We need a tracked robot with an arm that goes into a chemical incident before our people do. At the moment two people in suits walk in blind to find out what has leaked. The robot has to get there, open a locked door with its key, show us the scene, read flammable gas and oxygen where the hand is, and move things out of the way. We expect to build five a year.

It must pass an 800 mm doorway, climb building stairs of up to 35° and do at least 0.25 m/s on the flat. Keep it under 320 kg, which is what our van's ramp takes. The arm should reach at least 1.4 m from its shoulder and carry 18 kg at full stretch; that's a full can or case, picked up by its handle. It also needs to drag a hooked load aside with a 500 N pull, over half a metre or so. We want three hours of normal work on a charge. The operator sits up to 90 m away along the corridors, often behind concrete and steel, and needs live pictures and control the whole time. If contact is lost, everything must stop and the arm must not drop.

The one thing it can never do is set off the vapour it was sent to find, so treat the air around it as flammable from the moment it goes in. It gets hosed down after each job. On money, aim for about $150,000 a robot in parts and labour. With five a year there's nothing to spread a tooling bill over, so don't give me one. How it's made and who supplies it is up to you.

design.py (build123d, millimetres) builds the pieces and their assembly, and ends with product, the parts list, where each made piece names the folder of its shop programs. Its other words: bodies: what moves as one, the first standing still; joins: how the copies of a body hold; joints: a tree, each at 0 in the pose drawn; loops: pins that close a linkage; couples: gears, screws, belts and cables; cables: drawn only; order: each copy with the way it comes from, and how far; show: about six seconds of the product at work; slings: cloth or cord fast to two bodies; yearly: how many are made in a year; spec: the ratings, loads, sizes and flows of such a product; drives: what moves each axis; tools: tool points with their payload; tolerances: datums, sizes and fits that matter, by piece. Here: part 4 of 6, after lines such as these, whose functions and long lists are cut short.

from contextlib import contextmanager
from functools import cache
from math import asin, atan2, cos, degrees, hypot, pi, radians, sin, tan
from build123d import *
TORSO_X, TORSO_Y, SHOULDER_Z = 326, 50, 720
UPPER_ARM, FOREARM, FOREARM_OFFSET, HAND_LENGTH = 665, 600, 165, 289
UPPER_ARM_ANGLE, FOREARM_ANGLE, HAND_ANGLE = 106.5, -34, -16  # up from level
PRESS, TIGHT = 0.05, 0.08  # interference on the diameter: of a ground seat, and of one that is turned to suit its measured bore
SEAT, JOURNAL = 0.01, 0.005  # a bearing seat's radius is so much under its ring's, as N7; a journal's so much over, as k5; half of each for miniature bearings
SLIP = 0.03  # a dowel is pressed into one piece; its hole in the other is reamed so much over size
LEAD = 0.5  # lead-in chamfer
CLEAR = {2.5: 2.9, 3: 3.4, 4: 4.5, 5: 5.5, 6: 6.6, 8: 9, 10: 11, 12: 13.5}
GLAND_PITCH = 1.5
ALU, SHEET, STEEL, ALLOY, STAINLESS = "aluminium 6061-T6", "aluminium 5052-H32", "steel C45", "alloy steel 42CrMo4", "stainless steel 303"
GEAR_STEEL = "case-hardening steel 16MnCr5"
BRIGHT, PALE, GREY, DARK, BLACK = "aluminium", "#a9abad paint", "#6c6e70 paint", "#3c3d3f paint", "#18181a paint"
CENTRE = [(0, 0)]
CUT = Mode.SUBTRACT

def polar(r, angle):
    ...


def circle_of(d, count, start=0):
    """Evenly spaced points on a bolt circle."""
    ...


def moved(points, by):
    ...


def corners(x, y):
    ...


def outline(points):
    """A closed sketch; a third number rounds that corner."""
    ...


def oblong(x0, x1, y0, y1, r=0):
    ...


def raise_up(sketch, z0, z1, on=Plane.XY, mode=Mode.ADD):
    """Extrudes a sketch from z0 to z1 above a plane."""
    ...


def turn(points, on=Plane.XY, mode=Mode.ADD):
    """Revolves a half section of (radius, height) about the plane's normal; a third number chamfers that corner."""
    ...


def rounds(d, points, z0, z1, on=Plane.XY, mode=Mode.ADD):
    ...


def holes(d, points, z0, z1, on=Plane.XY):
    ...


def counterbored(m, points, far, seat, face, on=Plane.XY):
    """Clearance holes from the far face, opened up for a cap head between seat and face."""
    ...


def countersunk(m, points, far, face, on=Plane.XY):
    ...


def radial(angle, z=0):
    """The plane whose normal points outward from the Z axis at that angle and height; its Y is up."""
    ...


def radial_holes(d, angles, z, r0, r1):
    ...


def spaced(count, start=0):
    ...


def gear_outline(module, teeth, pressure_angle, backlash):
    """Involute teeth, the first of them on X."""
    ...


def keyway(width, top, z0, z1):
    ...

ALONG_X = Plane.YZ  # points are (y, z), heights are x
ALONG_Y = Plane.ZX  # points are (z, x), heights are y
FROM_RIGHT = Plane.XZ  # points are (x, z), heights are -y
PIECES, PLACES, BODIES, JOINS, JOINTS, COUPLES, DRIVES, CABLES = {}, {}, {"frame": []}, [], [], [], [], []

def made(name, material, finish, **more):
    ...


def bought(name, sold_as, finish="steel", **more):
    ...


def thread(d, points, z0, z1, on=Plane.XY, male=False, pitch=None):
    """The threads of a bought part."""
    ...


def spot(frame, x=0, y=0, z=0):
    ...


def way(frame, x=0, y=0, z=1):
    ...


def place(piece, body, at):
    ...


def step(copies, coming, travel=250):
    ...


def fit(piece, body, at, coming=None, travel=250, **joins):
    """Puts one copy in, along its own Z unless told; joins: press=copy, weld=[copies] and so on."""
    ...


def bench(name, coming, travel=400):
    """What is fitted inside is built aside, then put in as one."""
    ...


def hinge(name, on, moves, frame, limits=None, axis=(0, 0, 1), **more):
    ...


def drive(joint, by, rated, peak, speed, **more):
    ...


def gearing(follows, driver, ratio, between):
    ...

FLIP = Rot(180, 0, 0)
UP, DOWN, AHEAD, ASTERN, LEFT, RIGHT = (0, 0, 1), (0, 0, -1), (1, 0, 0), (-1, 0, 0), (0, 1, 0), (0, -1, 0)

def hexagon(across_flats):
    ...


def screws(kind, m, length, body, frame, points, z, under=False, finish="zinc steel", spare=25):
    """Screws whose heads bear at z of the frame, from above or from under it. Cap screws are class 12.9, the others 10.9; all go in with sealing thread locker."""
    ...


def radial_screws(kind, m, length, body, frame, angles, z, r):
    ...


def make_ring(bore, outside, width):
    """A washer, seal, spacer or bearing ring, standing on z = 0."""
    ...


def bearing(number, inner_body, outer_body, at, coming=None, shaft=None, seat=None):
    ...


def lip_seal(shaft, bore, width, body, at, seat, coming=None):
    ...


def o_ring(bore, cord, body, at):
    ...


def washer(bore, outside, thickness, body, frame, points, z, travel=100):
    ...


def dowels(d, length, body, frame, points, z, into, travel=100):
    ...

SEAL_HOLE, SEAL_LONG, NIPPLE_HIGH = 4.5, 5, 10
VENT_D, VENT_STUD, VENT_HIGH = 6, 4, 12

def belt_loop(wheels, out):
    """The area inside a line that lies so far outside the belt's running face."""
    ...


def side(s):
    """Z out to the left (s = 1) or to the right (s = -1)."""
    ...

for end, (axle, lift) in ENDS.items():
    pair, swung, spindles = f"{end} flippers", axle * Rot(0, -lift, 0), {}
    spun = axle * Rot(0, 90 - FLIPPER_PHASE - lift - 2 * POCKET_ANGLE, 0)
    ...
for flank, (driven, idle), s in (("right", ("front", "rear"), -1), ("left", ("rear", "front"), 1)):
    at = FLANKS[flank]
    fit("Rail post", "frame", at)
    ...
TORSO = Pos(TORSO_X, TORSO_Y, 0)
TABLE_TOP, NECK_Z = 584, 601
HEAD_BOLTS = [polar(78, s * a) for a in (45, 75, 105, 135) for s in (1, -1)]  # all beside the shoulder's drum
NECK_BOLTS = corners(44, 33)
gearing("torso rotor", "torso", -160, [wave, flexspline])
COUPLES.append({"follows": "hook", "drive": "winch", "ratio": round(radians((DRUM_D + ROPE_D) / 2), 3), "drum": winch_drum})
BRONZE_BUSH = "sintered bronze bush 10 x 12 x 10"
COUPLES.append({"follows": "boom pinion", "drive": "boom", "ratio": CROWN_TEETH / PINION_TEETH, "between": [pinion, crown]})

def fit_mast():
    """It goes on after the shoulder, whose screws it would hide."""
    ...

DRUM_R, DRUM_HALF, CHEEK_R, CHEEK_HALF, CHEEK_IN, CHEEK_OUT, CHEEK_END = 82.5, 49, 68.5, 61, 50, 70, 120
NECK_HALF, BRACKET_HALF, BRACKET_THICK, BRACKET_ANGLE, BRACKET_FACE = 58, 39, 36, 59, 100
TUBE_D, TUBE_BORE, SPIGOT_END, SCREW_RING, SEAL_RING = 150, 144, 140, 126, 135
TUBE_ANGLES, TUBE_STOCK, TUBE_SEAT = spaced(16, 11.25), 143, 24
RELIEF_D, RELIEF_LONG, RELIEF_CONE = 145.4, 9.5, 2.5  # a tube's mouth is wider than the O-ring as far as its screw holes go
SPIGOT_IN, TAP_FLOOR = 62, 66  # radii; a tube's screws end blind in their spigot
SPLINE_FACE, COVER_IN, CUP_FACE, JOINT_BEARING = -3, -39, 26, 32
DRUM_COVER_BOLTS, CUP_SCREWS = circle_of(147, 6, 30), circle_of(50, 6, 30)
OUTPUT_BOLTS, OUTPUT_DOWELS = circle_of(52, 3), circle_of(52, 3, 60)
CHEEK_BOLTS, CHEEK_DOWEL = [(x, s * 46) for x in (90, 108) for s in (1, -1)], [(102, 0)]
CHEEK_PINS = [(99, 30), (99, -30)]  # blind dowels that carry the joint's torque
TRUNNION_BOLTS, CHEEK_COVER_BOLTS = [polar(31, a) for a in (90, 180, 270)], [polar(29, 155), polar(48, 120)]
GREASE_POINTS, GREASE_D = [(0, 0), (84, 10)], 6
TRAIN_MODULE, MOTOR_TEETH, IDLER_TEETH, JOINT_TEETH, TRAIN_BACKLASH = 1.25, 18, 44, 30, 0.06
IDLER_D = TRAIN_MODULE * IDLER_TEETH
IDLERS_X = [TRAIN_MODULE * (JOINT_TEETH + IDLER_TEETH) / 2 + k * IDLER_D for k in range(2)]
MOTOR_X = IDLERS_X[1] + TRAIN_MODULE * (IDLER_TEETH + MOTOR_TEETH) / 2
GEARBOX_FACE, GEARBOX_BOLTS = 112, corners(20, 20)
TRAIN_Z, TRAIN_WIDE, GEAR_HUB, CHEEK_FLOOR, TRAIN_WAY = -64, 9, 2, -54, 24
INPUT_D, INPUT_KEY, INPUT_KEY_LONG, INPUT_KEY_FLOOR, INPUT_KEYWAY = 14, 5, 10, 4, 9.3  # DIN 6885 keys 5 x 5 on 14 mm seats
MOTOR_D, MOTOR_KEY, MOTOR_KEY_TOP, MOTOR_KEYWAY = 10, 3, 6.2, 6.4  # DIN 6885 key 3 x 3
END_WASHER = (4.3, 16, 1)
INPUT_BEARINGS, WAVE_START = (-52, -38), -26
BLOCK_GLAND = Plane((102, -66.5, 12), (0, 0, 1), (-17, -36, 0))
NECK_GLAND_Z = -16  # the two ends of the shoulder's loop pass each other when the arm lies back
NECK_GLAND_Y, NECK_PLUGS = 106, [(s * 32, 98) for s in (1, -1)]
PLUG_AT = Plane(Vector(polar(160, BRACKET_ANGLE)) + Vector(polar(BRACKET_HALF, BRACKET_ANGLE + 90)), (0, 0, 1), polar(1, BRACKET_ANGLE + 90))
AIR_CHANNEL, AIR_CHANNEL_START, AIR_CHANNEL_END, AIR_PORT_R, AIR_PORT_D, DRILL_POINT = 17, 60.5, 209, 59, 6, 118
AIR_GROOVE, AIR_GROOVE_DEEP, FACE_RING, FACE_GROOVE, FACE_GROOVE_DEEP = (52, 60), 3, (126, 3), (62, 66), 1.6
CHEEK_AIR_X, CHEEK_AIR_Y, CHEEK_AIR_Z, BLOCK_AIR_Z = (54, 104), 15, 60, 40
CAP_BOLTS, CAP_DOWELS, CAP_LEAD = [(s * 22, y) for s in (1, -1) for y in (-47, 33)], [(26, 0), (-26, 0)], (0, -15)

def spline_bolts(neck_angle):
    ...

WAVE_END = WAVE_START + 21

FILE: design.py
@made("Output hub", "aluminium 7075-T6", BRIGHT)
def make_output_hub():
    with BuildPart() as hub:
        turn([(5, CUP_FACE - 4), (15.97, CUP_FACE - 4, LEAD), (15.97, CUP_FACE), (35 + JOURNAL, CUP_FACE, LEAD), (35 + JOURNAL, JOINT_BEARING + 10), (37.5, JOINT_BEARING + 10, LEAD), (37.5, CHEEK_IN, LEAD), (5, CHEEK_IN)])
        holes(10, CUP_SCREWS + OUTPUT_BOLTS, CUP_FACE, CHEEK_IN)
        holes(8, OUTPUT_DOWELS, CHEEK_IN, CHEEK_IN - 10)
    return hub.part


@made("Input trunnion", ALU, BRIGHT)
def make_input_trunnion():
    with BuildPart() as trunnion:
        seat, (low, high) = 16 - SEAT, INPUT_BEARINGS
        turn([(seat, low, LEAD), (22.97, low, LEAD), (22.97, -CHEEK_IN), (37.5, -CHEEK_IN, LEAD), (37.5, -JOINT_BEARING - 10, LEAD), (35 + JOURNAL, -JOINT_BEARING - 10), (35 + JOURNAL, high + 9, LEAD), (seat, high + 9, LEAD), (seat, high), (14, high), (14, low + 9), (seat, low + 9)])
        holes(5, TRUNNION_BOLTS, -CHEEK_IN, 14 - CHEEK_IN)
    return trunnion.part


KEYS_Z = (TRAIN_Z + 0.5 + INPUT_KEY_LONG / 2, (WAVE_START + WAVE_END) / 2)  # their middles


def key_outline(z, long, wide):
    with BuildSketch() as slot, Locations((0, z)):
        SlotOverall(long, wide, rotation=90)
    return slot.sketch


@made("Input shaft", STEEL, "blackened steel")
def make_input_shaft():  # it ends just inside both hubs, so that the end screws clamp them
    with BuildPart() as shaft:
        r, shoulder, collar, start, end = INPUT_D / 2 - 0.01, TRAIN_Z + TRAIN_WIDE + GEAR_HUB, INPUT_BEARINGS[1] + 9, TRAIN_Z + 0.2, WAVE_END - 0.2
        turn([(0, start), (r, start, LEAD), (r, shoulder), (7.5 + JOURNAL, shoulder), (7.5 + JOURNAL, collar), (9.5, collar), (9.5, WAVE_START), (r, WAVE_START), (r, end, LEAD), (0, end)])
        raise_up(key_outline(KEYS_Z[0] - 2, INPUT_KEY_LONG + 4, INPUT_KEY), INPUT_KEY_FLOOR, INPUT_D, ALONG_X, CUT)
        raise_up(key_outline(KEYS_Z[1], INPUT_KEY_LONG, INPUT_KEY), INPUT_KEY_FLOOR, INPUT_D, ALONG_X, CUT)
        holes(4, CENTRE, start, start + 11)
        holes(4, CENTRE, end, end - 11)
    return shaft.part


@bought("Input key", "parallel key DIN 6885 A 5 x 5 x 10", grams=2)
def make_input_key():
    with BuildPart() as key:
        raise_up(key_outline(0, INPUT_KEY_LONG - 0.1, INPUT_KEY - 0.02), INPUT_KEY_FLOOR, INPUT_KEY_FLOOR + INPUT_KEY, ALONG_X)
    return key.part


IDLER_SEAT, IDLER_LIP = 28 - SEAT, 1  # ground, for a 6001 bearing


def train_teeth(teeth):
    raise_up(gear_outline(TRAIN_MODULE, teeth, 20, TRAIN_BACKLASH), 0, TRAIN_WIDE)


@made("Joint gear", GEAR_STEEL, "blackened steel")
def make_joint_gear():
    with BuildPart() as gear:
        train_teeth(JOINT_TEETH)
        rounds(23, CENTRE, TRAIN_WIDE, TRAIN_WIDE + GEAR_HUB)
        holes(INPUT_D, CENTRE, 0, TRAIN_WIDE + GEAR_HUB)
        keyway(INPUT_KEY, INPUT_KEYWAY, 0, TRAIN_WIDE + GEAR_HUB)
    return gear.part


@made("Idler gear", GEAR_STEEL, "blackened steel")
def make_idler_gear():
    with BuildPart() as gear:
        train_teeth(IDLER_TEETH)
        seat = IDLER_SEAT / 2
        turn([(0, 0), (12.5, 0), (12.5, IDLER_LIP), (seat, IDLER_LIP), (seat, TRAIN_WIDE - LEAD), (seat + LEAD, TRAIN_WIDE), (0, TRAIN_WIDE)], mode=CUT)
    return gear.part


@made("Motor pinion", GEAR_STEEL, "blackened steel")
def make_motor_pinion():
    with BuildPart() as gear:
        train_teeth(MOTOR_TEETH)
        holes(MOTOR_D, CENTRE, 0, TRAIN_WIDE)
        keyway(MOTOR_KEY, MOTOR_KEYWAY, 0, TRAIN_WIDE)
    return gear.part


def cheek_outline():
    with BuildSketch() as side_view:
        Circle(CHEEK_R)
        add(outline([(0, -CHEEK_HALF), (CHEEK_END, -CHEEK_HALF, 3), (CHEEK_END, CHEEK_HALF, 3), (0, CHEEK_HALF)]))
        fillet([v for v in side_view.vertices() if 0 < v.X < CHEEK_R - 1], 40)
    return side_view.sketch


@made("Output cheek", ALU, BRIGHT)
def make_output_cheek():
    with BuildPart() as cheek:
        raise_up(cheek_outline(), CHEEK_IN, CHEEK_OUT)
        counterbored(10, OUTPUT_BOLTS, CHEEK_IN, CHEEK_OUT - 11, CHEEK_OUT)
        counterbored(6, CHEEK_BOLTS, CHEEK_IN, CHEEK_OUT - 7, CHEEK_OUT)
        holes(8 + SLIP, OUTPUT_DOWELS, CHEEK_IN, CHEEK_IN + 11)
        holes(8 + SLIP, CHEEK_DOWEL, CHEEK_IN, CHEEK_OUT)
        holes(10 + SLIP, CHEEK_PINS, CHEEK_IN, CHEEK_IN + 11)
        holes(6, CENTRE, CHEEK_IN, CHEEK_OUT)
        for (inner, outer), deep in ((AIR_GROOVE, AIR_GROOVE_DEEP), (FACE_GROOVE, FACE_GROOVE_DEEP)):
            turn([(inner, CHEEK_IN), (outer, CHEEK_IN), (outer, CHEEK_IN + deep), (inner, CHEEK_IN + deep)], mode=CUT)
        holes(AIR_PORT_D, [(x, CHEEK_AIR_Y) for x in CHEEK_AIR_X], CHEEK_IN, CHEEK_AIR_Z - 1.5)
        for d, start in ((6.8, CHEEK_AIR_X[0] - 4), (8, CHEEK_END - 12)):  # drilled from the end, and plugged there
            holes(d, [(CHEEK_AIR_Y, CHEEK_AIR_Z)], start, CHEEK_END, ALONG_X)
    return cheek.part


CHEEK_COVER = 2
STUB_D, STUB_END, STUB_LEAD = 11.98, TRAIN_Z + 1.2, 0.3


@made("Input cheek", ALU, BRIGHT)
def make_input_cheek():
    with BuildPart() as cheek:
        face = CHEEK_COVER - CHEEK_OUT
        raise_up(cheek_outline(), face, -CHEEK_IN)
        with BuildSketch(Plane.XY.offset(face)):  # the gears' way
            Circle(TRAIN_WAY)
            add(oblong(0, CHEEK_END, -TRAIN_WAY, TRAIN_WAY))
            with Locations(*[(x, 0) for x in IDLERS_X]):
                Circle(IDLER_D / 2 + 3)
        extrude(amount=CHEEK_FLOOR - face, mode=CUT)
        for x in IDLERS_X:  # a stub for each idler's bearing
            r, seat = STUB_D / 2, TRAIN_Z + TRAIN_WIDE
            turn([(0, STUB_END), (r, STUB_END, STUB_LEAD), (r, seat), (8, seat), (8, CHEEK_FLOOR), (0, CHEEK_FLOOR)], Plane(origin=(x, 0, 0)))
            holes(4, [(x, 0)], STUB_END, -CHEEK_IN)
        holes(46, CENTRE, face, -CHEEK_IN)
        counterbored(5, TRUNNION_BOLTS, -CHEEK_IN, face + 9, face)
        holes(CLEAR[6], CHEEK_BOLTS, face, -CHEEK_IN)
        holes(3, CHEEK_COVER_BOLTS, face, face + 9)
    return cheek.part


@made("Cheek cover", ALU, BRIGHT)
def make_cheek_cover():
    with BuildPart() as cover:
        raise_up(cheek_outline(), 0, CHEEK_COVER)
        holes(CLEAR[6], CHEEK_BOLTS, 0, CHEEK_COVER)
        holes(CLEAR[3], CHEEK_COVER_BOLTS, 0, CHEEK_COVER)
        holes(GREASE_D, GREASE_POINTS, 0, CHEEK_COVER)
    return cover.part


@bought("Grease nipple", "flush drive-in grease nipple with ball, serrated 6 mm shank", "zinc steel", grams=1)
def make_grease_nipple():
    with BuildPart() as nipple:
        r = (GREASE_D + TIGHT) / 2
        turn([(0, -CHEEK_COVER), (r, -CHEEK_COVER, 0.3), (r, 0), (4, 0), (4, 1.5, LEAD), (2.2, 1.5), (1, 0), (0, 0)])
    return nipple.part


def spigot(start, end, seal):
    """The outside of a tube's spigot with its O-ring groove, from the shoulder to the lead-in."""
    r, land, s = TUBE_BORE / 2 - 0.1, RELIEF_D / 2 - 0.1, 1 if end > start else -1
    return [(land, start), (land, start + (RELIEF_LONG - 0.2) * s, 0.3), (r, start + (RELIEF_LONG - 0.2) * s), (r, seal - 1.7 * s), (70, seal - 1.7 * s), (70, seal + 1.7 * s), (r, seal + 1.7 * s), (r, end, 1)]


BLOCK_BACK, FLAT_END = 74, CHEEK_END + 0.15
BLOCK_SECTION = [(0, BLOCK_BACK), (TUBE_D / 2, BLOCK_BACK), (TUBE_D / 2, CHEEK_END), *spigot(CHEEK_END, SPIGOT_END, SEAL_RING), (SPIGOT_IN, SPIGOT_END, LEAD), (SPIGOT_IN, CHEEK_END + 2), (0, CHEEK_END + 2)]


@made("End block", ALU, BRIGHT)
def make_end_block():
    with BuildPart() as block:
        turn(BLOCK_SECTION, ALONG_X)
        for s in (1, -1):
            raise_up(oblong(70, FLAT_END, -80, 80), s * 65 - 15, s * 65 + 15, mode=CUT)  # flats for the cheeks
            raise_up(outline([(CHEEK_END, s * 75), (84, s * 58), (BLOCK_BACK, s * 40), (70, s * 40), (70, s * 80), (CHEEK_END, s * 80)]), -CHEEK_IN, CHEEK_IN, mode=CUT)
            holes(6, CHEEK_BOLTS, s * CHEEK_IN, s * (CHEEK_IN - 16))
        holes(2 * DRUM_R + 5, CENTRE, -CHEEK_IN, CHEEK_IN)
        holes(8, CHEEK_DOWEL, CHEEK_IN, CHEEK_IN - 12)
        holes(10, CHEEK_PINS, CHEEK_IN, CHEEK_IN - 12)
        raise_up(oblong(-56, 31, -31, 31, 7), GEARBOX_FACE, SPIGOT_END, ALONG_X, CUT)
        raise_up(oblong(-TRAIN_WAY, TRAIN_WAY, -65.5, -51.5, 4.5), CHEEK_END, SPIGOT_END, ALONG_X, CUT)
        counterbored(5, GEARBOX_BOLTS, GEARBOX_FACE, GEARBOX_FACE - 12, BLOCK_BACK, ALONG_X)
        holes(16, CENTRE, -28, 0, BLOCK_GLAND)
        holes(6.5, [(CHEEK_AIR_X[1], CHEEK_AIR_Y)], BLOCK_AIR_Z - 2, CHEEK_IN)
        holes(7, [(CHEEK_AIR_Y, BLOCK_AIR_Z)], CHEEK_AIR_X[1] - 5, CHEEK_END + 2, ALONG_X)
        with Locations(*[ALONG_X.location * radial(a, SCREW_RING).location * Pos(0, 0, TAP_FLOOR + 4) for a in TUBE_ANGLES]):
            Cylinder(2, 8, mode=CUT)
    return block.part


def joint_motor(watts):
    return f"brushless gear motor 24 V {watts} W, 3:1 right-angle head, with multi-turn absolute encoder, spring brake, built-in CAN amplifier of 20 A, 40 A peak, and two keyed loop-through sockets"


GEARBOX_TAPS = thread(5, GEARBOX_BOLTS, GEARBOX_FACE, GEARBOX_FACE + 11, ALONG_X)
JOINT_MOTOR_END = {"Shoulder": 312, "Elbow": 288}
HARNESS_Y, SOCKET_BOX = -42, (46, 18)  # the harness runs along the back of the upper arm, from socket to socket


def joint_motor_case(end):
    with BuildPart() as case:
        raise_up(oblong(-28, 28, -28, 28, 4), GEARBOX_FACE, MOTOR_X + 28, ALONG_X)
        rounds(34, [(MOTOR_X, 0)], -52, -28)
        turn([(0, MOTOR_X + 28), (30, MOTOR_X + 28, 1), (30, end - 45, 1), (27, end - 45), (27, end - 18, 1), (22, end - 18), (22, end, 2), (0, end)], ALONG_X)
        raise_up(oblong(end - SOCKET_BOX[0], end - SOCKET_BOX[1], HARNESS_Y - 11, -22, 2), -12, 12)
        holes(12.1, [(MOTOR_X, 0)], -52, -30)
        holes(5, GEARBOX_BOLTS, GEARBOX_FACE, GEARBOX_FACE + 11, ALONG_X)
    return case.part

def joint_motor_output():
    with BuildPart() as shaft:
        r = MOTOR_D / 2 - 0.015
        turn([(0, TRAIN_Z), (r, TRAIN_Z, LEAD), (r, TRAIN_Z + TRAIN_WIDE), (6, TRAIN_Z + TRAIN_WIDE), (6, -30.1), (0, -30.1)])
        raise_up(oblong(0, MOTOR_KEY_TOP, 0.01 - MOTOR_KEY / 2, MOTOR_KEY / 2 - 0.01), TRAIN_Z + 0.5, TRAIN_Z + TRAIN_WIDE)
    return shaft.part


@bought("Shoulder motor", joint_motor(300), BLACK, grams=2550, threads=GEARBOX_TAPS)
def make_shoulder_motor():
    return joint_motor_case(JOINT_MOTOR_END["Shoulder"])


@bought("Shoulder motor output", joint_motor(300), grams=20)
def make_shoulder_motor_output():
    return joint_motor_output()


@bought("Elbow motor", joint_motor(150), BLACK, grams=2000, threads=GEARBOX_TAPS)
def make_elbow_motor():
    return joint_motor_case(JOINT_MOTOR_END["Elbow"])


@bought("Elbow motor output", joint_motor(150), grams=20)
def make_elbow_motor_output():
    return joint_motor_output()


def arm_tube(start, end, rings, far_seat=TUBE_SEAT):
    """A drawn tube, bored at both ends for the spigots."""
    r, raw = TUBE_BORE / 2, TUBE_STOCK / 2
    near, far = ([(RELIEF_D / 2, z, LEAD), (RELIEF_D / 2, z + s * RELIEF_LONG), (r, z + s * (RELIEF_LONG + RELIEF_CONE)), (r, z + s * seat), (raw, z + s * seat)] for z, s, seat in ((start, 1, TUBE_SEAT), (end, -1, far_seat)))
    turn([(TUBE_D / 2, start), (TUBE_D / 2, end), *far, *near[::-1]])
    for z, angles in rings:
        radial_holes(CLEAR[4], angles, z, 70, 76)


@made("Upper arm tube", ALU, BRIGHT)
def make_upper_arm_tube():
    with BuildPart() as tube:
        arm_tube(CHEEK_END, UPPER_ARM - CHEEK_END, [(SCREW_RING, TUBE_ANGLES), (UPPER_ARM - SCREW_RING, TUBE_ANGLES)])
    return tube.part


ARM_PLUG, PLUG_THREAD = "keyed sealed connector, 2 contacts of 40 A, 10 of 5 A and a screened shell, stud M16 x 1.5, with", thread(16, CENTRE, 0, -8, male=True, pitch=GLAND_PITCH)
PLUG_HIGH, NECK_PLUG_LONG, SIDE_SHELL = 50, 36, Plane((0, 0, 20), (0, 1, 0), (1, 0, 0))
BACK_SHELL = Plane((0, 0, PLUG_HIGH), (1, 0, 0), (0, *polar(1, 155)))


@bought("Elbow plug", f"{ARM_PLUG} angled back shell", "#5a5c5e paint", grams=130, threads=PLUG_THREAD)
def make_elbow_plug():
    with BuildPart() as plug:
        turn([(5.5, -8), (8, -8), (8, 0), (18, 0), (18, 6), (16, 6), (16, 9), (19, 9), (19, 26, 2), (14, 26), (14, PLUG_HIGH + 11, 5), (0, PLUG_HIGH + 11), (0, -2), (5.5, -2)])
        rounds(17, CENTRE, 0, 24, BACK_SHELL)
    return plug.part


def plug_body(long):
    turn([(5.5, -8), (8, -8), (8, 0), (10.5, 0), (10.5, 8), (11.5, 8), (11.5, 14), (10.5, 14), (10.5, long, 2), (0, long), (0, -2), (5.5, -2)])


@bought("Neck plug", f"{ARM_PLUG} straight back shell", BLACK, grams=70, threads=PLUG_THREAD)
def make_neck_plug():
    with BuildPart() as plug:
        plug_body(NECK_PLUG_LONG)
    return plug.part


@bought("Shoulder plug", f"{ARM_PLUG} right-angle back shell", BLACK, grams=80, threads=PLUG_THREAD)
def make_shoulder_plug():
    with BuildPart() as plug:
        plug_body(31)
        rounds(17, CENTRE, 0, 22, SIDE_SHELL)
    return plug.part


def fit_drum(name, at, drum_at, drum_body, neck_angle):
    """A drum with its reducer, bearings and input shaft."""
    key, under = name.lower(), way(at, 0, 0, -1)
    shaft_body = f"{key} input"
    drum = fit(f"{name} drum", drum_body, drum_at)
    outer_ring, _ = bearing("6814", "upper arm", drum_body, at * Pos(0, 0, JOINT_BEARING), seat=drum)
    lip_seal(75, 90, 7, drum_body, at * Pos(0, 0, JOINT_BEARING + 10), drum)
    hub = fit("Output hub", "upper arm", at, press=outer_ring)
    dowels(8, 20, "upper arm", at, OUTPUT_DOWELS, CHEEK_IN - 10, hub)
    flexspline = fit("Arm flexspline", "upper arm", at, under)
    screws("Cap", 10, 20, "upper arm", at, CUP_SCREWS, CUP_FACE - 7, under=True)
    spline = fit("Arm circular spline", drum_body, drum_at * Rot(0, 0, neck_angle), under)
    screws("Cap", 6, 35, drum_body, drum_at, spline_bolts(neck_angle), SPLINE_FACE - 24, under=True)
    with bench(f"{key} input", under, 150):
        cover = fit("Drum cover", drum_body, drum_at)
        inner_ring, _ = bearing("6814", "upper arm", drum_body, at * Pos(0, 0, -JOINT_BEARING - 10), under, seat=cover)
        lip_seal(75, 90, 7, drum_body, at * Pos(0, 0, -JOINT_BEARING - 10) * FLIP, cover)
        trunnion = fit("Input trunnion", "upper arm", at, under, press=inner_ring)
        with bench(f"{key} input shaft", way(at), 150):
            shaft = fit("Input shaft", shaft_body, at)
            bearing("6002", shaft_body, "upper arm", at * Pos(0, 0, INPUT_BEARINGS[1]), under, shaft=shaft, seat=trunnion)
        bearing("6002", shaft_body, "upper arm", at * Pos(0, 0, INPUT_BEARINGS[0]), under, shaft=shaft, seat=trunnion)
        for z in KEYS_Z:
            fit("Input key", shaft_body, at * Pos(0, 0, z), way(at, 1, 0, 0), 20)
        wave = fit("Arm wave generator", shaft_body, at)
        gear = fit("Joint gear", shaft_body, at * Pos(0, 0, TRAIN_Z), under)
        for end in (at * Pos(0, 0, WAVE_END), at * Pos(0, 0, TRAIN_Z) * FLIP):
            fit_end_screw(shaft_body, end)
    screws("Sunk", 4, 16, drum_body, drum_at, DRUM_COVER_BOLTS, -DRUM_HALF, under=True)
    return {"wave": wave, "flexspline": flexspline, "spline": spline, "drum": drum, "train": [(shaft_body, at * Pos(0, 0, TRAIN_Z), gear, JOINT_TEETH)]}


def fit_end_screw(body, face):
    washer(*END_WASHER, body, face, CENTRE, 0, 30)
    screws("Button", 4, 10, body, face, CENTRE, END_WASHER[2])


def fit_cheeks(name, at, parts, outlet):
    """The cheek with the idlers, the end block with its motor, and the output cheek."""
    key, under, train = name.lower(), way(at, 0, 0, -1), parts["train"]
    with bench(f"{key} input cheek", under, 60):
        fit("Input cheek", "upper arm", at)
        for k, x in enumerate(IDLERS_X):
            body, stub = f"{key} idler {k + 1}", at * Pos(x, 0, TRAIN_Z)
            with bench(body, under, 40):
                idler = fit("Idler gear", body, stub * Rot(0, 0, 180 / IDLER_TEETH * (k == 0)))
                bearing("6001", "upper arm", body, stub * Pos(0, 0, IDLER_LIP), seat=idler)
            fit_end_screw("upper arm", stub * Pos(0, 0, IDLER_LIP) * FLIP)
            train.append((body, stub, idler, IDLER_TEETH))
    screws("Cap", 5, 20, "upper arm", at, TRUNNION_BOLTS, CHEEK_COVER - CHEEK_OUT + 9, under=True)
    with bench(f"{key} block", way(at, 1, 0, 0), 150):
        block = fit("End block", "upper arm", at)
        with bench(f"{key} motor", way(at, 1, 0, 0), 150):
            body, axle = f"{key} motor", at * Pos(MOTOR_X, 0, 0) * Rot(0, 0, 180 / MOTOR_TEETH)
            parts["motor"] = [place(f"{name} motor", "upper arm", at), place(f"{name} motor output", body, axle)]
            step(parts["motor"], under)
            pinion = fit("Motor pinion", body, axle * Pos(0, 0, TRAIN_Z), under, glue=parts["motor"][1])  # the key drives it; retaining compound keeps it on its shoulder
            train.append((body, axle * Pos(0, 0, TRAIN_Z), pinion, MOTOR_TEETH))
        screws("Cap", 5, 20, "upper arm", at * ALONG_X.location, GEARBOX_BOLTS, GEARBOX_FACE - 12, under=True)
        fit(outlet, "upper arm", at * BLOCK_GLAND.location, travel=40)
        dowels(8, 30, "upper arm", at, CHEEK_DOWEL, CHEEK_IN - 12, block)
        dowels(10, 22, "upper arm", at, CHEEK_PINS, CHEEK_IN - 12, block)
        o_ring(140, 2.5, "upper arm", at * ALONG_X.offset(SEAL_RING).location)
    with bench(f"{key} output cheek", way(at), 60):
        fit("Output cheek", "upper arm", at)
        screws("Set", 8, 8, "upper arm", at * ALONG_X.location, [(CHEEK_AIR_Y, CHEEK_AIR_Z)], CHEEK_END)
        o_ring(*FACE_RING, "upper arm", at * Pos(0, 0, CHEEK_IN + FACE_GROOVE_DEEP - FACE_RING[1] / 2))
    screws("Cap", 10, 30, "upper arm", at, OUTPUT_BOLTS, CHEEK_OUT - 11, finish="blackened steel")
    screws("Cap", 6, 25, "upper arm", at, CHEEK_BOLTS, CHEEK_OUT - 7)
    screws("Set", 6, 8, "upper arm", at, CENTRE, CHEEK_OUT)  # grease plug
    with bench(f"{key} cheek cover", under, 60):
        cover = fit("Cheek cover", "upper arm", at * Pos(0, 0, -CHEEK_OUT))
        for point in GREASE_POINTS:
            fit("Grease nipple", "upper arm", at * Pos(*point, -CHEEK_OUT) * FLIP, travel=20, press=cover)
    screws("Button", 6, 30, "upper arm", at, CHEEK_BOLTS, -CHEEK_OUT, under=True)
    screws("Button", 3, 8, "upper arm", at, CHEEK_COVER_BOLTS, -CHEEK_OUT, under=True)


SHOULDER = TORSO * Pos(0, 0, SHOULDER_Z)
ARM = SHOULDER * Rot(0, -UPPER_ARM_ANGLE, 0)
ELBOW = ARM * Pos(UPPER_ARM, 0, 0) * Rot(0, UPPER_ARM_ANGLE - FOREARM_ANGLE, 0)
SHOULDER_BLOCK, ELBOW_BLOCK = ARM * side(1), ARM * Pos(UPPER_ARM, 0, 0) * Rot(0, 180, 0) * side(-1)
SHOULDER_DRUM, ELBOW_DRUM = SHOULDER * side(1), ELBOW * side(-1)
ALONG_ARM = ARM * ALONG_X.location
NECK_GLAND = SHOULDER_DRUM * Plane((-NECK_HALF, NECK_GLAND_Y, NECK_GLAND_Z), (0, 0, 1), (-1, 0, 0)).location

with bench("shoulder", UP):
    shoulder = fit_drum("Shoulder", SHOULDER_BLOCK, SHOULDER_DRUM, "torso", 90)
    fit("Neck plug", "torso", NECK_GLAND, travel=40)
    screws("Button", 4, 6, "torso", SHOULDER_DRUM, NECK_PLUGS, -DRUM_HALF, under=True)
    fit("Torso head", "torso", TORSO, DOWN)
    screws("Cap", 8, 25, "torso", TORSO, NECK_BOLTS, TABLE_TOP + 9, under=True)
screws("Cap", 6, 12, "torso", TORSO, HEAD_BOLTS, TABLE_TOP + 5, spare=250)
fit_cheeks("Shoulder", SHOULDER_BLOCK, shoulder, "Shoulder plug")
fit("Upper arm tube", "upper arm", ALONG_ARM, travel=300)
radial_screws("Button", 4, 8, "upper arm", ALONG_ARM, TUBE_ANGLES, SCREW_RING, TUBE_D / 2)
with bench("elbow", way(ALONG_ARM), 300):
    elbow = fit_drum("Elbow", ELBOW_BLOCK, ELBOW_DRUM, "forearm", BRACKET_ANGLE)
    fit_cheeks("Elbow", ELBOW_BLOCK, elbow, "Gland")
    fit("Elbow plug", "forearm", ELBOW_DRUM * PLUG_AT.location, travel=40)
radial_screws("Button", 4, 8, "upper arm", ALONG_ARM, TUBE_ANGLES, UPPER_ARM - SCREW_RING, TUBE_D / 2)
fit_mast()

# The controller unfolds the arm only with the front flippers flat and the hull tilted under 10 degrees, and keeps both so until the arm is folded again. The pose drawn here is for the bench.
FOLDED = UPPER_ARM_ANGLE - FOREARM_ANGLE - 178
hinge("shoulder", "torso", "upper arm", SHOULDER, (-UPPER_ARM_ANGLE, 180 - UPPER_ARM_ANGLE), (0, -1, 0))
hinge("elbow", "upper arm", "forearm", ELBOW, (FOLDED, FOLDED + 200), (0, -1, 0))
for key, parts, rated, peak, speed in (("shoulder", shoulder, 550, 840, 15), ("elbow", elbow, 270, 700, 20)):
    for body, at, *_ in parts["train"]:
        hinge(body, "upper arm", body, at, axis=(0, 0, -way(at)[1]))
    gearing(f"{key} input", key, -161 if key == "shoulder" else 161, [parts["wave"], parts["flexspline" if key == "shoulder" else "spline"]])
    for (driver, _, first, teeth), (body, _, second, own_teeth) in zip(parts["train"], parts["train"][1:]):
        COUPLES.append({"follows": body, "drive": driver, "ratio": -teeth / own_teeth, "between": [second, first]})
    drive(key, parts["motor"], rated, peak, speed)


# ---------------------------------------------------------------- forearm
# Built along Z, with z the distance from the elbow, X to the left and Y up.

CAP_END, FOREARM_START, FOREARM_END, WRIST_FACE = 128, 108, 480, 500
CAP_SCREWS_Z, BULKHEAD_Z, FLANGE_SCREWS_Z, SIX_ANGLES = 114, 374, 474, spaced(6, 20)
BULKHEAD_THICK = 10
BELLOWS_SEAT_R, BELLOWS_SEAT_Z, BEAD_Z, BEAD = 82, 485, 495, 2  # each cuff passes over a bead and is clipped behind it
PANEL_Z, PANEL_LONG, PANEL_WIDE = 212, 96, 44
PANEL_BOLTS_Z = (PANEL_Z - 54, PANEL_Z + 54)
CHAMBER_AT, PUMP_AT, CHAMBER_LONG, CHAMBER_FLOOR = (38, 0), (-40, 0), 88, 16
SENSOR_BACK, PLUG_HOSE, EXHAUST_AT = 78, (-8, 8), (50, 9)  # the sample leaves through the chamber's plug and the forearm's cap
INNER_BOLTS = [(0, 11), (0, -11)]
WRIST_BOLTS, WRIST_MOTORS = circle_of(108, 6), circle_of(56, 3, 90)
WRIST_AMP_X, WRIST_AMP_LONG, WRIST_AMP_FEET = -42, 100, [(0, 22), (0, -22)]
BULKHEAD_BACK = BULKHEAD_Z - BULKHEAD_THICK / 2


@made("Forearm cap", ALU, BRIGHT)
def make_forearm_cap():
    with BuildPart() as cap:
        floor = FOREARM_START + 2
        turn([(0, BRACKET_FACE), (TUBE_D / 2, BRACKET_FACE, 1), (TUBE_D / 2, FOREARM_START), *spigot(FOREARM_START, CAP_END, CAP_END - 5), (SPIGOT_IN, CAP_END, LEAD), (SPIGOT_IN, floor), (0, floor)])
        holes(CLEAR[8], CAP_BOLTS, BRACKET_FACE, floor)
        holes(6 + SLIP, CAP_DOWELS, BRACKET_FACE, floor)
        holes(34, [CAP_LEAD], BRACKET_FACE, floor)
        holes(SEAL_HOLE, [EXHAUST_AT], BRACKET_FACE, floor)
        holes(4, moved(WRIST_AMP_FEET, (WRIST_AMP_X, 0)), floor, floor - 6)
        radial_holes(4, TUBE_ANGLES, CAP_SCREWS_Z, TAP_FLOOR, 73)
    return cap.part


@bought("Wrist amplifier", "four-axis brushless servo amplifier 24 V, 4 x 4 A, 8 A peak, CAN, with brake outputs and keyed loop-through sockets, each with its own fuse", BLACK, grams=180)
def make_wrist_amplifier():  # the forearm's cap takes its heat
    with BuildPart() as unit:
        raise_up(oblong(-12, 12, -27, 27, 3), 0, 3)
        raise_up(oblong(-12, 12, -17, 17, 2), 3, WRIST_AMP_LONG)
        holes(CLEAR[4], WRIST_AMP_FEET, 0, 3)
    return unit.part


@made("Forearm tube", ALU, BRIGHT)
def make_forearm_tube():
    with BuildPart() as tube:
        arm_tube(FOREARM_START, FOREARM_END, [(CAP_SCREWS_Z, TUBE_ANGLES), (BULKHEAD_Z, SIX_ANGLES), (FLANGE_SCREWS_Z, SIX_ANGLES)], FOREARM_END - BULKHEAD_BACK + 0.5)
        raise_up(oblong(-PANEL_WIDE / 2, PANEL_WIDE / 2, PANEL_Z - PANEL_LONG / 2, PANEL_Z + PANEL_LONG / 2, 5.5), 60, 76, ALONG_X, CUT)
        holes(3, [(0, z) for z in PANEL_BOLTS_Z], 70, 76, ALONG_X)
    return tube.part


@made("Bulkhead", ALU, BRIGHT)
def make_bulkhead():
    with BuildPart() as disc:
        r = TUBE_BORE / 2 - 0.1
        turn([(14, BULKHEAD_BACK), (r, BULKHEAD_BACK, 1), (r, BULKHEAD_BACK + BULKHEAD_THICK, 1), (14, BULKHEAD_BACK + BULKHEAD_THICK)])
        for d, points in ((42, [(0, 42), (0, -42)]), (CLEAR[4], moved(INNER_BOLTS, CHAMBER_AT) + moved(INNER_BOLTS, PUMP_AT)), (8, [CHAMBER_AT, PUMP_AT])):
            holes(d, points, BULKHEAD_BACK, BULKHEAD_BACK + BULKHEAD_THICK)
        radial_holes(4, SIX_ANGLES, BULKHEAD_Z, TAP_FLOOR, 73)
    return disc.part


@made("Sensor chamber", ALU, BRIGHT)
def make_sensor_chamber():
    with BuildPart() as chamber:
        turn([(SEAL_HOLE / 2, 0), (20, 0, 1), (20, -CHAMBER_LONG, LEAD), (17, -CHAMBER_LONG, LEAD), (17, -CHAMBER_FLOOR), (SEAL_HOLE / 2, -CHAMBER_FLOOR)])
        holes(4, INNER_BOLTS, 0, -12)
    return chamber.part


@bought("Chamber plug", "flanged rubber stopper for a 34 mm bore, with two 3 mm holes", "black rubber", material="rubber NBR")
def make_chamber_plug():
    with BuildPart() as plug:
        turn([(0, -3), (20, -3, 1), (20, 0), (17.4, 0), (17.4, 8, 1), (0, 8)])
        holes(3, CENTRE + [PLUG_HOSE], -3, 8)
    return plug.part


@made("Sensor sleeve", "PETG", "grey plastic")
def make_sensor_sleeve():
    with BuildPart() as sleeve:
        turn([(7, 0), (16.9, 0), (16.9, 56), (7, 56)])
        holes(3, circle_of(33.8, 3, 30) + circle_of(14, 3, 90), 0, 56)
    return sleeve.part


@bought("Gas sensor", "combustible gas and oxygen sensor head, 14 x 56, 5 V", "stainless steel", grams=40)
def make_gas_sensor():
    with BuildPart() as sensor:
        turn([(0, 0), (6.9, 0), (6.9, 56, 2), (0, 56)])
    return sensor.part


@bought("Sample pump", "diaphragm sampling pump 12 V 2 W, brushless", "black plastic", grams=90, threads=thread(4, INNER_BOLTS, 0, -10))
def make_sample_pump():
    with BuildPart() as pump:
        raise_up(oblong(-15, 15, -17, 17, 4), -24, 0)
        rounds(24, CENTRE, -55, -24)
        holes(4, INNER_BOLTS, 0, -10)
    return pump.part


@bought("Gas detector", "gas detector with sealed display panel and gasket, 12 V 1 W", "dark grey plastic", grams=330)
def make_gas_detector():
    with BuildPart() as unit:
        raise_up(oblong(-26, 26, PANEL_Z - 60, PANEL_Z + 60, 6), 60, 77, ALONG_X)
        holes(TUBE_D, CENTRE, PANEL_Z - 60, PANEL_Z + 60)
        raise_up(oblong(0.5 - PANEL_WIDE / 2, PANEL_WIDE / 2 - 0.5, PANEL_Z - PANEL_LONG / 2 + 0.5, PANEL_Z + PANEL_LONG / 2 - 0.5, 5.5), 36, 76, ALONG_X)
        raise_up(oblong(-17, 17, PANEL_Z + 14, PANEL_Z + 40), 76, 77, ALONG_X, CUT)
        with Locations(*[ALONG_X.offset(77).location * Pos(y, PANEL_Z - z) * Rot(0, 0, 45) for y in (-12, 0, 12) for z in (2, 14, 26, 38)]):
            Box(11, 3, 2, mode=CUT)
        raise_up(oblong(-12, 12, PANEL_Z + 7.5, PANEL_Z + 11.5, 1.5), 76, 77, ALONG_X, CUT)  # alarm lamp
        rounds(7, [(y, PANEL_Z + 45.5) for y in (-12, -4, 4, 12)], 77, 78.5, ALONG_X)  # keys
        rounds(6, [(y, PANEL_Z + 54) for y in (-8, 8)], 77, 78.5, ALONG_X)
        holes(CLEAR[3], [(0, z) for z in PANEL_BOLTS_Z], 70, 77, ALONG_X)
    return unit.part


@made("Wrist flange", ALU, BRIGHT)
def make_wrist_flange():
    with BuildPart() as flange:
        start, lip, back, bead = FOREARM_END - 20, BELLOWS_SEAT_Z, WRIST_FACE - 10, BELLOWS_SEAT_R + BEAD
        turn([(SPIGOT_IN, start, LEAD), *spigot(FOREARM_END, start, start + 5)[::-1], (90, FOREARM_END, LEAD), (90, lip, LEAD),
              (BELLOWS_SEAT_R, lip), (BELLOWS_SEAT_R, BEAD_Z), (bead, BEAD_Z), (bead, WRIST_FACE, 1), (47, WRIST_FACE, LEAD), (47, back), (SPIGOT_IN, back)])
        holes(CLEAR[5], WRIST_BOLTS, back, WRIST_FACE)
        radial_holes(4, SIX_ANGLES, FLANGE_SCREWS_Z, TAP_FLOOR, 73)
    return flange.part


# ---------------------------------------------------------------- wrist and gripper
# Built about the wrist centre, with X toward the fingers.

WRIST = "three-axis wrist actuator: geared hollow pitch, yaw and roll joints with three brushless motors 24 V 60 W, multi-turn absolute encoders and spring brakes, 500:1, roll 300:1"
WRIST_BACK = WRIST_FACE - FOREARM
YOKE_FACE, ROLL_FACE, CAN_END, GRIP_BACK, GRIP_FRONT, GRIP_HALF, GRIP_HIGH = 66, 74, 126, 130, 186, 46, 33
COLLAR_BOLTS, ROLL_BOLTS, GRIP_BOLTS = circle_of(74, 4, 45), circle_of(32, 4, 45), corners(10, 25)
ROLL_DOWELS = circle_of(32, 2, 90)
PITCH_EARS = (22, 32)  # close together, so that lead and hose pass them at full yaw
COLLAR_R, COLLAR_BEAD, COLLAR_END = 52, (108, 111), 124
PIVOT, IDLER, LINK, LINK_THICK = (162, 23), (-12, 17), 55, 4
JAW, PAD, PAD_LONG, SHAFT_FLATS = 15.7, 2.5, 28, 8  # the pads press 0.2 into the tool
LINK_Z = GRIP_HIGH + 0.1
FINGER_LONG = HAND_LENGTH - PIVOT[0] - LINK
GRIP_MOTOR_BOLTS, GRIP_LEADS, GRIP_SENSOR = [(0, 10), (0, -10)], [(18, 0), (-18, 0), (16, 9)], (34.5, 9)
SIDE_LEAD_X, CAMERA_FOOT = 141, [(162, 8), (162, -8)]
SAMPLE_Y, SAMPLE_X, GRIP_VENT, GRIP_AIR = -11, 44, (168, 10), [(-15, 10), (15, -10)]
NOTCH_X, NOTCH_R, NOTCH_DEEP = 30, 10, 5  # the fingers close round a bail or handle here, and hold it by shape
TOOL_PINS_X, TOOL_PINS_Z = 271, (10, -10)  # two pins of the door tool enter both fingers


@bought("Wrist base", WRIST, grams=1900, threads=thread(5, WRIST_BOLTS, WRIST_BACK, WRIST_BACK + 12, ALONG_X))
def make_wrist_base():
    with BuildPart() as base:
        plate, gear_case = WRIST_BACK + 12, WRIST_BACK + 38
        turn([(10, WRIST_BACK - 3), (46.97, WRIST_BACK - 3), (46.97, WRIST_BACK), (60, WRIST_BACK), (60, plate), (46, plate), (46, gear_case, 4), (10, gear_case, 3)], ALONG_X)
        for y in (PITCH_EARS[0], -PITCH_EARS[1]):
            with BuildSketch(FROM_RIGHT.offset(y)):
                Circle(20)
                add(oblong(gear_case, 0, -20, 20))
                Circle(9, mode=CUT)
            extrude(amount=PITCH_EARS[1] - PITCH_EARS[0])
        holes(5, WRIST_BOLTS, WRIST_BACK, plate, ALONG_X)
    return base.part


@bought("Wrist motor", WRIST, BLACK, grams=430)
def make_wrist_motor():
    with BuildPart() as motor:
        turn([(0, -112), (14, -112, 1), (14, -98), (16, -98), (16, -42), (17, -42), (17, 0), (0, 0)])
    return motor.part


@bought("Wrist cross", WRIST, "brass", grams=420)
def make_wrist_cross():
    with BuildPart() as cross:
        rounds(40, CENTRE, 0.1 - PITCH_EARS[0], PITCH_EARS[0] - 0.1, ALONG_Y)
        rounds(17.9, CENTRE, -PITCH_EARS[1], PITCH_EARS[1], ALONG_Y)
        rounds(35, CENTRE, -31.9, 31.9)
        rounds(17.9, CENTRE, -42, 42)
        holes(24, CENTRE, -25, 25, ALONG_X)
    return cross.part


@bought("Wrist yoke", WRIST, grams=520, threads=thread(4, COLLAR_BOLTS, YOKE_FACE, YOKE_FACE - 10, ALONG_X))
def make_wrist_yoke():
    with BuildPart() as yoke:
        turn([(15, YOKE_FACE - 10), (46, YOKE_FACE - 10), (46, YOKE_FACE), (15, YOKE_FACE)], ALONG_X)
        for s in (1, -1):
            with BuildSketch(Plane.XY.offset(37 * s - 5)):
                Circle(18)
                add(oblong(0, YOKE_FACE - 10, -18, 18))
                Circle(9, mode=CUT)
            extrude(amount=10)
        holes(4, COLLAR_BOLTS, YOKE_FACE, YOKE_FACE - 10, ALONG_X)
    return yoke.part


@bought("Wrist roll flange", WRIST, grams=130, threads=thread(4, ROLL_BOLTS, ROLL_FACE, YOKE_FACE + 0.1, ALONG_X))
def make_wrist_roll_flange():
    with BuildPart() as flange:
        back = YOKE_FACE - 10.1
        turn([(9, back - 3), (19, back - 3), (19, back), (14.95, back), (14.95, YOKE_FACE + 0.1), (22, YOKE_FACE + 0.1), (22, ROLL_FACE), (9.97, ROLL_FACE), (9.97, ROLL_FACE + 2), (9, ROLL_FACE + 2)], ALONG_X)
        holes(4, ROLL_BOLTS, ROLL_FACE, YOKE_FACE + 0.1, ALONG_X)
        holes(4, ROLL_DOWELS, ROLL_FACE, ROLL_FACE - 6, ALONG_X)
    return flange.part


@made("Bellows collar", ALU, BLACK)
def make_bellows_collar():
    with BuildPart() as collar:
        turn([(24, YOKE_FACE), (46, YOKE_FACE, LEAD), (46, 102), (COLLAR_R + BEAD, COLLAR_BEAD[0]), (COLLAR_R + BEAD, COLLAR_BEAD[1]), (COLLAR_R, COLLAR_BEAD[1]),
              (COLLAR_R, COLLAR_END - 2), (COLLAR_R + 3, COLLAR_END - 2), (COLLAR_R + 3, COLLAR_END, LEAD), (42.5, COLLAR_END, LEAD), (42.5, COLLAR_END - 8), (41.5, COLLAR_END - 8), (41.5, YOKE_FACE + 4), (24, YOKE_FACE + 4)])
        holes(CLEAR[4], COLLAR_BOLTS, YOKE_FACE, YOKE_FACE + 4)
    return collar.part


# The bellows as it hangs: rows of (along the forearm, across it, radius, tilt).
BELLOWS_ROWS = [(499, 0, 85.5, 0), (515, -4, 94, 0), (545, -13, 103, 1), (585, -20, 107, 4), (625, -20, 104, 9), (660, -12, 93, 14), (685, 6, 76, 17)]
BELLOWS_FOLDS, BELLOWS_DEPTH, BELLOWS_WALL = 16, 10, 1.5  # pulled flat it is a quarter longer than the way round the wrist at 90 degrees
CUFF_STEP, CLIP_WIDE = 1.5, 8


@bought("Bellows", "conical bellows of antistatic coated fabric, 16 folds 10 deep, cuffs of 164 and 104", "#141414 fabric", material="fabric", grams=350)
def make_bellows():
    pitch = HAND_ANGLE - FOREARM_ANGLE
    front = [(COLLAR_BEAD[0], BEAD), (COLLAR_BEAD[1], BEAD), (COLLAR_BEAD[1] + CUFF_STEP, 0), (COLLAR_END - 2, 0)]
    cuff = [(FOREARM + polar(x, pitch)[0], polar(x, pitch)[1], COLLAR_R + BELLOWS_WALL + rise, pitch) for x, rise in front]
    rear = [(x, 0, BELLOWS_SEAT_R + BELLOWS_WALL + rise, 0) for x, rise in ((BELLOWS_SEAT_Z, 0), (BEAD_Z - CUFF_STEP, 0), (BEAD_Z, BEAD))]
    rows, rings = BELLOWS_ROWS + cuff[:1], rear + BELLOWS_ROWS[:1]
    for k in range(1, 2 * BELLOWS_FOLDS):
        whole, part = divmod(k * (len(rows) - 1) / (2 * BELLOWS_FOLDS), 1)
        x, z, r, tilt = (a + (b - a) * part for a, b in zip(rows[int(whole)], rows[int(whole) + 1]))
        rings.append((x, z, r + BELLOWS_DEPTH * (k % 2 - 0.5), tilt))
    with BuildPart() as bellows:
        for less, mode in ((0, Mode.ADD), (BELLOWS_WALL, CUT)):
            for k, (x, z, r, tilt) in enumerate(rings + cuff):
                with BuildSketch(Pos(x, 0, z) * Rot(0, -tilt, 0) * ALONG_X.location):
                    Circle(r - less * (2 if len(rear) < k < len(rings) else 1))
            loft(ruled=True, mode=mode)
    return bellows.part


def band_clip(seat_r):
    cuff = 2 * (seat_r + BELLOWS_WALL)
    return make_ring(cuff - 0.5, cuff + 0.5, CLIP_WIDE)


@bought("Bellows clip", "stainless steel band clip 8 x 0.5, coated", BLACK, material="stainless steel 304", grams=11, flexible=True)
def make_bellows_clip():
    return band_clip(COLLAR_R)


@bought("Rear bellows clip", "stainless steel band clip 8 x 0.5 for 167 mm, coated", BLACK, material="stainless steel 304", grams=17, flexible=True)
def make_rear_bellows_clip():
    return band_clip(BELLOWS_SEAT_R)


@made("Gripper can", ALU, BRIGHT)
def make_gripper_can():
    with BuildPart() as can:
        turn([(10, ROLL_FACE, LEAD), (32.5, ROLL_FACE, 1), (32.5, CAN_END, LEAD), (22, CAN_END, LEAD), (22, ROLL_FACE + 4), (10, ROLL_FACE + 4, 1)])
        holes(CLEAR[4], ROLL_BOLTS, ROLL_FACE, ROLL_FACE + 4)
        holes(4 + SLIP, ROLL_DOWELS, ROLL_FACE, ROLL_FACE + 4)
        holes(4, GRIP_BOLTS, CAN_END, CAN_END - 14)
    return can.part


@made("Gripper plate", ALU, BRIGHT)
def make_gripper_plate():
    with BuildPart() as plate:
        raise_up(oblong(-GRIP_HALF, GRIP_HALF, -GRIP_HIGH, GRIP_HIGH, 1), CAN_END, GRIP_BACK)
        holes(CLEAR[4], GRIP_BOLTS, CAN_END, GRIP_BACK)
        holes(10, CENTRE, CAN_END, GRIP_BACK)
        holes(SEAL_HOLE, GRIP_LEADS, CAN_END, GRIP_BACK)
        holes(5, [GRIP_SENSOR], CAN_END, GRIP_BACK)
        holes(6, GRIP_AIR, CAN_END, GRIP_BACK)
        countersunk(3, GRIP_MOTOR_BOLTS, CAN_END, GRIP_BACK)
    return plate.part


WORM_SEAT = GRIP_FRONT - 8.5  # the worm thrusts forward when the fingers grip
WORM_WHEEL_R, WHEEL_RELIEF = 16.25, 2.5  # over its teeth, for which the pocket's floor is sunk


@made("Gripper housing", ALU, BRIGHT)
def make_gripper_housing():
    with BuildPart() as housing:
        raise_up(oblong(GRIP_BACK, GRIP_FRONT, -GRIP_HALF, GRIP_HALF), -GRIP_HIGH, GRIP_HIGH)
        raise_up(oblong(-41, 41, -17, 17, 7.5), GRIP_BACK, WORM_SEAT, ALONG_X, CUT)
        holes(17, [(s * PIVOT[1], 0) for s in (1, -1)], WORM_SEAT, WORM_SEAT + WHEEL_RELIEF, ALONG_X)
        holes(22 - SEAT, CENTRE, WORM_SEAT, WORM_SEAT + 7, ALONG_X)
        holes(15, CENTRE, WORM_SEAT, WORM_SEAT + 7.5, ALONG_X)  # clear of the inner ring
        counterbored(4, GRIP_BOLTS, GRIP_BACK, GRIP_FRONT - 20, GRIP_FRONT, ALONG_X)
        for s in (1, -1):
            holes(12, [(PIVOT[0], s * PIVOT[1])], -GRIP_HIGH, GRIP_HIGH)
            holes(5, [(PIVOT[0] + IDLER[0], t * (PIVOT[1] + IDLER[1])) for t in (1, -1)], s * GRIP_HIGH, s * (GRIP_HIGH - 10))
        holes(SEAL_HOLE, [(SIDE_LEAD_X, 0)], -GRIP_HALF, GRIP_HALF, FROM_RIGHT)
        holes(3, CAMERA_FOOT, -GRIP_HALF, -39, FROM_RIGHT)
        holes(VENT_D, [GRIP_VENT], GRIP_HALF, 38, FROM_RIGHT)
    return housing.part


GRIP_MOTOR = "brushless gear motor 24 V 20 W, 28 mm, 36:1, with multi-turn absolute encoder and two loop-through sockets"
WORM_SET = "self-locking twin worm reducer set, module 1.25, 24:1"
WORM_SCREW = Plane((138, 0, 0), (1, 0, 0), (0, 0, 1))

@bought("Gripper motor", GRIP_MOTOR, BLACK, grams=120, threads=thread(3, GRIP_MOTOR_BOLTS, CAN_END, CAN_END - 6, ALONG_X))
def make_gripper_motor():
    with BuildPart() as case:
        turn([(0, CAN_END - 32), (14, CAN_END - 32, 2), (14, CAN_END), (4.97, CAN_END), (4.97, CAN_END + 3), (3.05, CAN_END + 3), (3.05, CAN_END - 6), (0, CAN_END - 6)], ALONG_X)
        holes(3, GRIP_MOTOR_BOLTS, CAN_END, CAN_END - 6, ALONG_X)
    return case.part


@bought("Gripper motor output", GRIP_MOTOR, grams=6)
def make_gripper_motor_output():
    with BuildPart() as shaft:
        rounds(5.98, CENTRE, CAN_END - 5.9, 143, ALONG_X)
        raise_up(oblong(133, 143, -3, 3), 2.4, 3, mode=CUT)
    return shaft.part


@bought("Gripper worm", WORM_SET, grams=50, threads=thread(3, CENTRE, 7, 3, WORM_SCREW))
def make_gripper_worm():
    with BuildPart() as worm:
        root, tip = PIVOT[1] - WORM_WHEEL_R - 0.3, 4 - JOURNAL  # g6: the tip slides into its bearing, which takes only thrust, as the two wheels push against each other
        turn([(3, 132), (7, 132), (7, 146), (root, 146), (root, 174), (5.5, 174), (5.5, WORM_SEAT), (tip, WORM_SEAT), (tip, WORM_SEAT + 6.8, LEAD), (0, WORM_SEAT + 6.8), (0, 143), (3, 143)], ALONG_X)
        holes(3, CENTRE, 0, 8, WORM_SCREW)
    return worm.part


WHEEL_PIN_Z = 11


@bought("Worm wheel", WORM_SET, "bronze", grams=75)
def make_worm_wheel():
    with BuildPart() as wheel:
        turn([(5, -6), (WORM_WHEEL_R, -6), (WORM_WHEEL_R, 6), (8, 6), (8, 16), (5, 16)])
        holes(4, [(0, WHEEL_PIN_Z)], -9, 9, ALONG_X)
    return wheel.part


@bought("Finger bush", BRONZE_BUSH, "bronze")
def make_finger_bush():
    return make_ring(10, 12.02, 10)


@made("Finger shaft", STAINLESS, "stainless steel")
def make_finger_shaft():
    with BuildPart() as shaft:
        end = LINK_Z + LINK_THICK - 0.2
        turn([(0, -end), (4.98, -end, 0.3), (4.98, end, 0.3), (0, end)])
        for s in (1, -1):
            for t in (1, -1):
                raise_up(oblong(-6, 6, t * SHAFT_FLATS / 2, t * 6), *sorted((s * LINK_Z, s * end)), mode=CUT)
            holes(4, CENTRE, s * end, s * (end - 11))
        holes(4, [(0, WHEEL_PIN_Z)], -6, 6, ALONG_X)
    return shaft.part


@made("Drive link", "stainless steel 304", "blackened steel")
def make_drive_link():
    with BuildPart() as link:
        raise_up(belt_loop([(0, 0, 8.5), (LINK, 0, 6.5)], 0), 0, LINK_THICK)
        with BuildSketch():
            Circle(5.05)
            Rectangle(12, SHAFT_FLATS + 0.1, mode=Mode.INTERSECT)
        extrude(amount=LINK_THICK, mode=CUT)
        holes(6, [(LINK, 0)], 0, LINK_THICK)
    return link.part


@made("Idler link", "stainless steel 304", "blackened steel")
def make_idler_link():
    with BuildPart() as link:
        raise_up(belt_loop([(0, 0, 6), (LINK, 0, 6)], 0), 0, LINK_THICK)
        holes(6, [(0, 0), (LINK, 0)], 0, LINK_THICK)
    return link.part


@bought("Link screw", "hardened steel shoulder screw 6 x 4.2, M5", "blackened steel", threads=thread(5, CENTRE, 0, -7, male=True))
def make_link_screw():
    with BuildPart() as screw:
        top = LINK_THICK + 0.2
        turn([(0, -7), (2.5, -7, LEAD), (2.5, 0), (2.98, 0), (2.98, top), (5, top), (5, top + 3, LEAD), (0, top + 3)])
        raise_up(hexagon(3), top + 0.5, top + 3, mode=CUT)
    return screw.part


FINGER_TAPER = (12, 17)


def finger(sniffs):
    with BuildPart() as jaw:
        raise_up(outline([(-8, -JAW, 2), (FINGER_LONG, -JAW), (FINGER_LONG, -5, 2), (16, 6, 20), (IDLER[0] + 2, IDLER[1] + 11, 6), (IDLER[0] - 10, IDLER[1], 6), (-8, 4, 10)]), -GRIP_HIGH, GRIP_HIGH)
        for s in (1, -1):
            raise_up(outline([(FINGER_TAPER[0], s * GRIP_HIGH), (FINGER_LONG, s * FINGER_TAPER[1]), (FINGER_LONG, s * GRIP_HIGH)]), -30, 30, FROM_RIGHT, CUT)
            holes(5, [(0, 0), IDLER], s * GRIP_HIGH, s * (GRIP_HIGH - 10))
        holes(6.2, [(z, TOOL_PINS_X - PIVOT[0] - LINK) for z in TOOL_PINS_Z], -JAW, 8.5 - JAW, ALONG_Y)
        holes(2 * NOTCH_R, [(NOTCH_X, NOTCH_DEEP - NOTCH_R - JAW)], -GRIP_HIGH, GRIP_HIGH)
        if sniffs:
            holes(3.2, [(SAMPLE_Y, 0)], SAMPLE_X, FINGER_LONG, ALONG_X)
            holes(SEAL_HOLE, [(0, SAMPLE_X)], SAMPLE_Y - 2, 5, ALONG_Y)
    return jaw.part


@made("Plain finger", ALU, PALE)
def make_plain_finger():
    return finger(False)


@made("Sniffing finger", ALU, PALE)
def make_sniffing_finger():
    return finger(True)


@made("Finger pad", "rubber NBR", "black rubber")
def make_finger_pad():
    with BuildPart() as pad:
        raise_up(oblong(-PAD_LONG, 0, -16, 16, 2), 0, PAD)
        holes(7.5, [(TOOL_PINS_X - HAND_LENGTH, z) for z in TOOL_PINS_Z], 0, PAD)
    return pad.part


CAMERA_LEG, CAMERA_SLANT, CAMERA_SHEET, CAMERA_KNEE = 65, 30, 2, 60  # the leg leans back, and its head turns the camera toward the fingertips
CAMERA_HEAD, CAMERA_MIDDLE = 33, 19
CAMERA_SCREWS = [(7, CAMERA_MIDDLE), (-7, CAMERA_MIDDLE)]
CAMERA_HEEL = Pos(CAMERA_FOOT[0][0] - 14, GRIP_HALF, 0) * Rot(0, 0, 90 + CAMERA_SLANT)
CAMERA_SEAT = Pos(CAMERA_LEG, 0, 0) * Rot(0, 0, -CAMERA_KNEE)


@made("Camera bracket", SHEET, BRIGHT)
def make_camera_bracket():  # the leg lies along X
    with BuildPart() as bracket:
        t, foot = CAMERA_SHEET, -90 - CAMERA_SLANT
        inside = Vector(polar(t / sin(radians(-foot / 2)), foot / 2))
        toe = Vector(polar(20, foot))
        head = [spot(CAMERA_SEAT, CAMERA_HEAD, y)[:2] for y in (-t, 0)]
        knee = CAMERA_LEG - t * tan(radians(CAMERA_KNEE / 2))
        raise_up(outline([(CAMERA_LEG, 0, 2 * t), (0, 0, 2 * t), tuple(toe)[:2], tuple(toe + Vector(polar(t, foot + 90)))[:2], (inside.X, inside.Y, t), (knee, -t, t), *map(tuple, head)]), -13, 13)
        holes(CLEAR[3], [(z, 14) for _, z in CAMERA_FOOT], 0, t, Plane((0, 0, 0), (0, 0, 1), polar(1, foot + 90)))
        holes(CLEAR[4], CAMERA_SCREWS, -t, 0, Plane(CAMERA_SEAT * ALONG_Y.location))
        raise_up(oblong(-2.5, 2.5, 9, 22, 2), -t, 0, ALONG_Y, CUT)  # for the camera's lead
    return bracket.part


@bought("Wrist camera", "miniature colour CCD camera 12 V 1 W, sealed, 22 x 50", "black plastic", grams=60, threads=thread(4, CAMERA_SCREWS, -CAMERA_SHEET, -CAMERA_SHEET - 7, ALONG_Y))
def make_wrist_camera():
    with BuildPart() as camera:
        turn([(0, -CAMERA_SHEET), (11, -CAMERA_SHEET), (11, -34), (9, -34), (9, -44, 1), (0, -44)], Plane((CAMERA_MIDDLE, 0, 0), (0, 0, 1), (0, 1, 0)))
        holes(4, CAMERA_SCREWS, -CAMERA_SHEET, -CAMERA_SHEET - 7, ALONG_Y)
    return camera.part


TOOL_X, TOOL_PIVOT, TOOL_HANG, TOOL_HALF, KNOB_Z = 276, -102, 27, 5, 10
TOOL_PINS = [(TOOL_PINS_X - TOOL_X, z) for z in TOOL_PINS_Z]
SOCKET_END, SOCKET_SLOT = -170, (8.5, 20)  # the slot takes the tee key's 6 mm bar, a key's bow or a thumb turn


@made("Tool bar", ALU, PALE)
def make_tool_bar():
    with BuildPart() as bar:
        raise_up(outline([(-13, 31, 4), (14, 31, 4), (14, -20, 30), (9, -55, 30), (12, TOOL_PIVOT - 11, 10), (-12, TOOL_PIVOT - 11, 10), (-10, -55, 30)]), -TOOL_HALF, TOOL_HALF)
        holes(5, [(0, TOOL_PIVOT)], -TOOL_HALF, TOOL_HALF)
        holes(5, [(KNOB_Z, 0)], 14, 3, ALONG_X)
        holes(6, TOOL_PINS, -TOOL_HALF, TOOL_HALF)
    return bar.part


@made("Tool knob", ALU, BRIGHT)
def make_tool_knob():
    with BuildPart() as knob:
        turn([(CLEAR[5] / 2, 0), (5, 0), (5, 3), (17, 3, 1), (17, 13, 2), (5, 13), (5, 7), (CLEAR[5] / 2, 7)])
    return knob.part
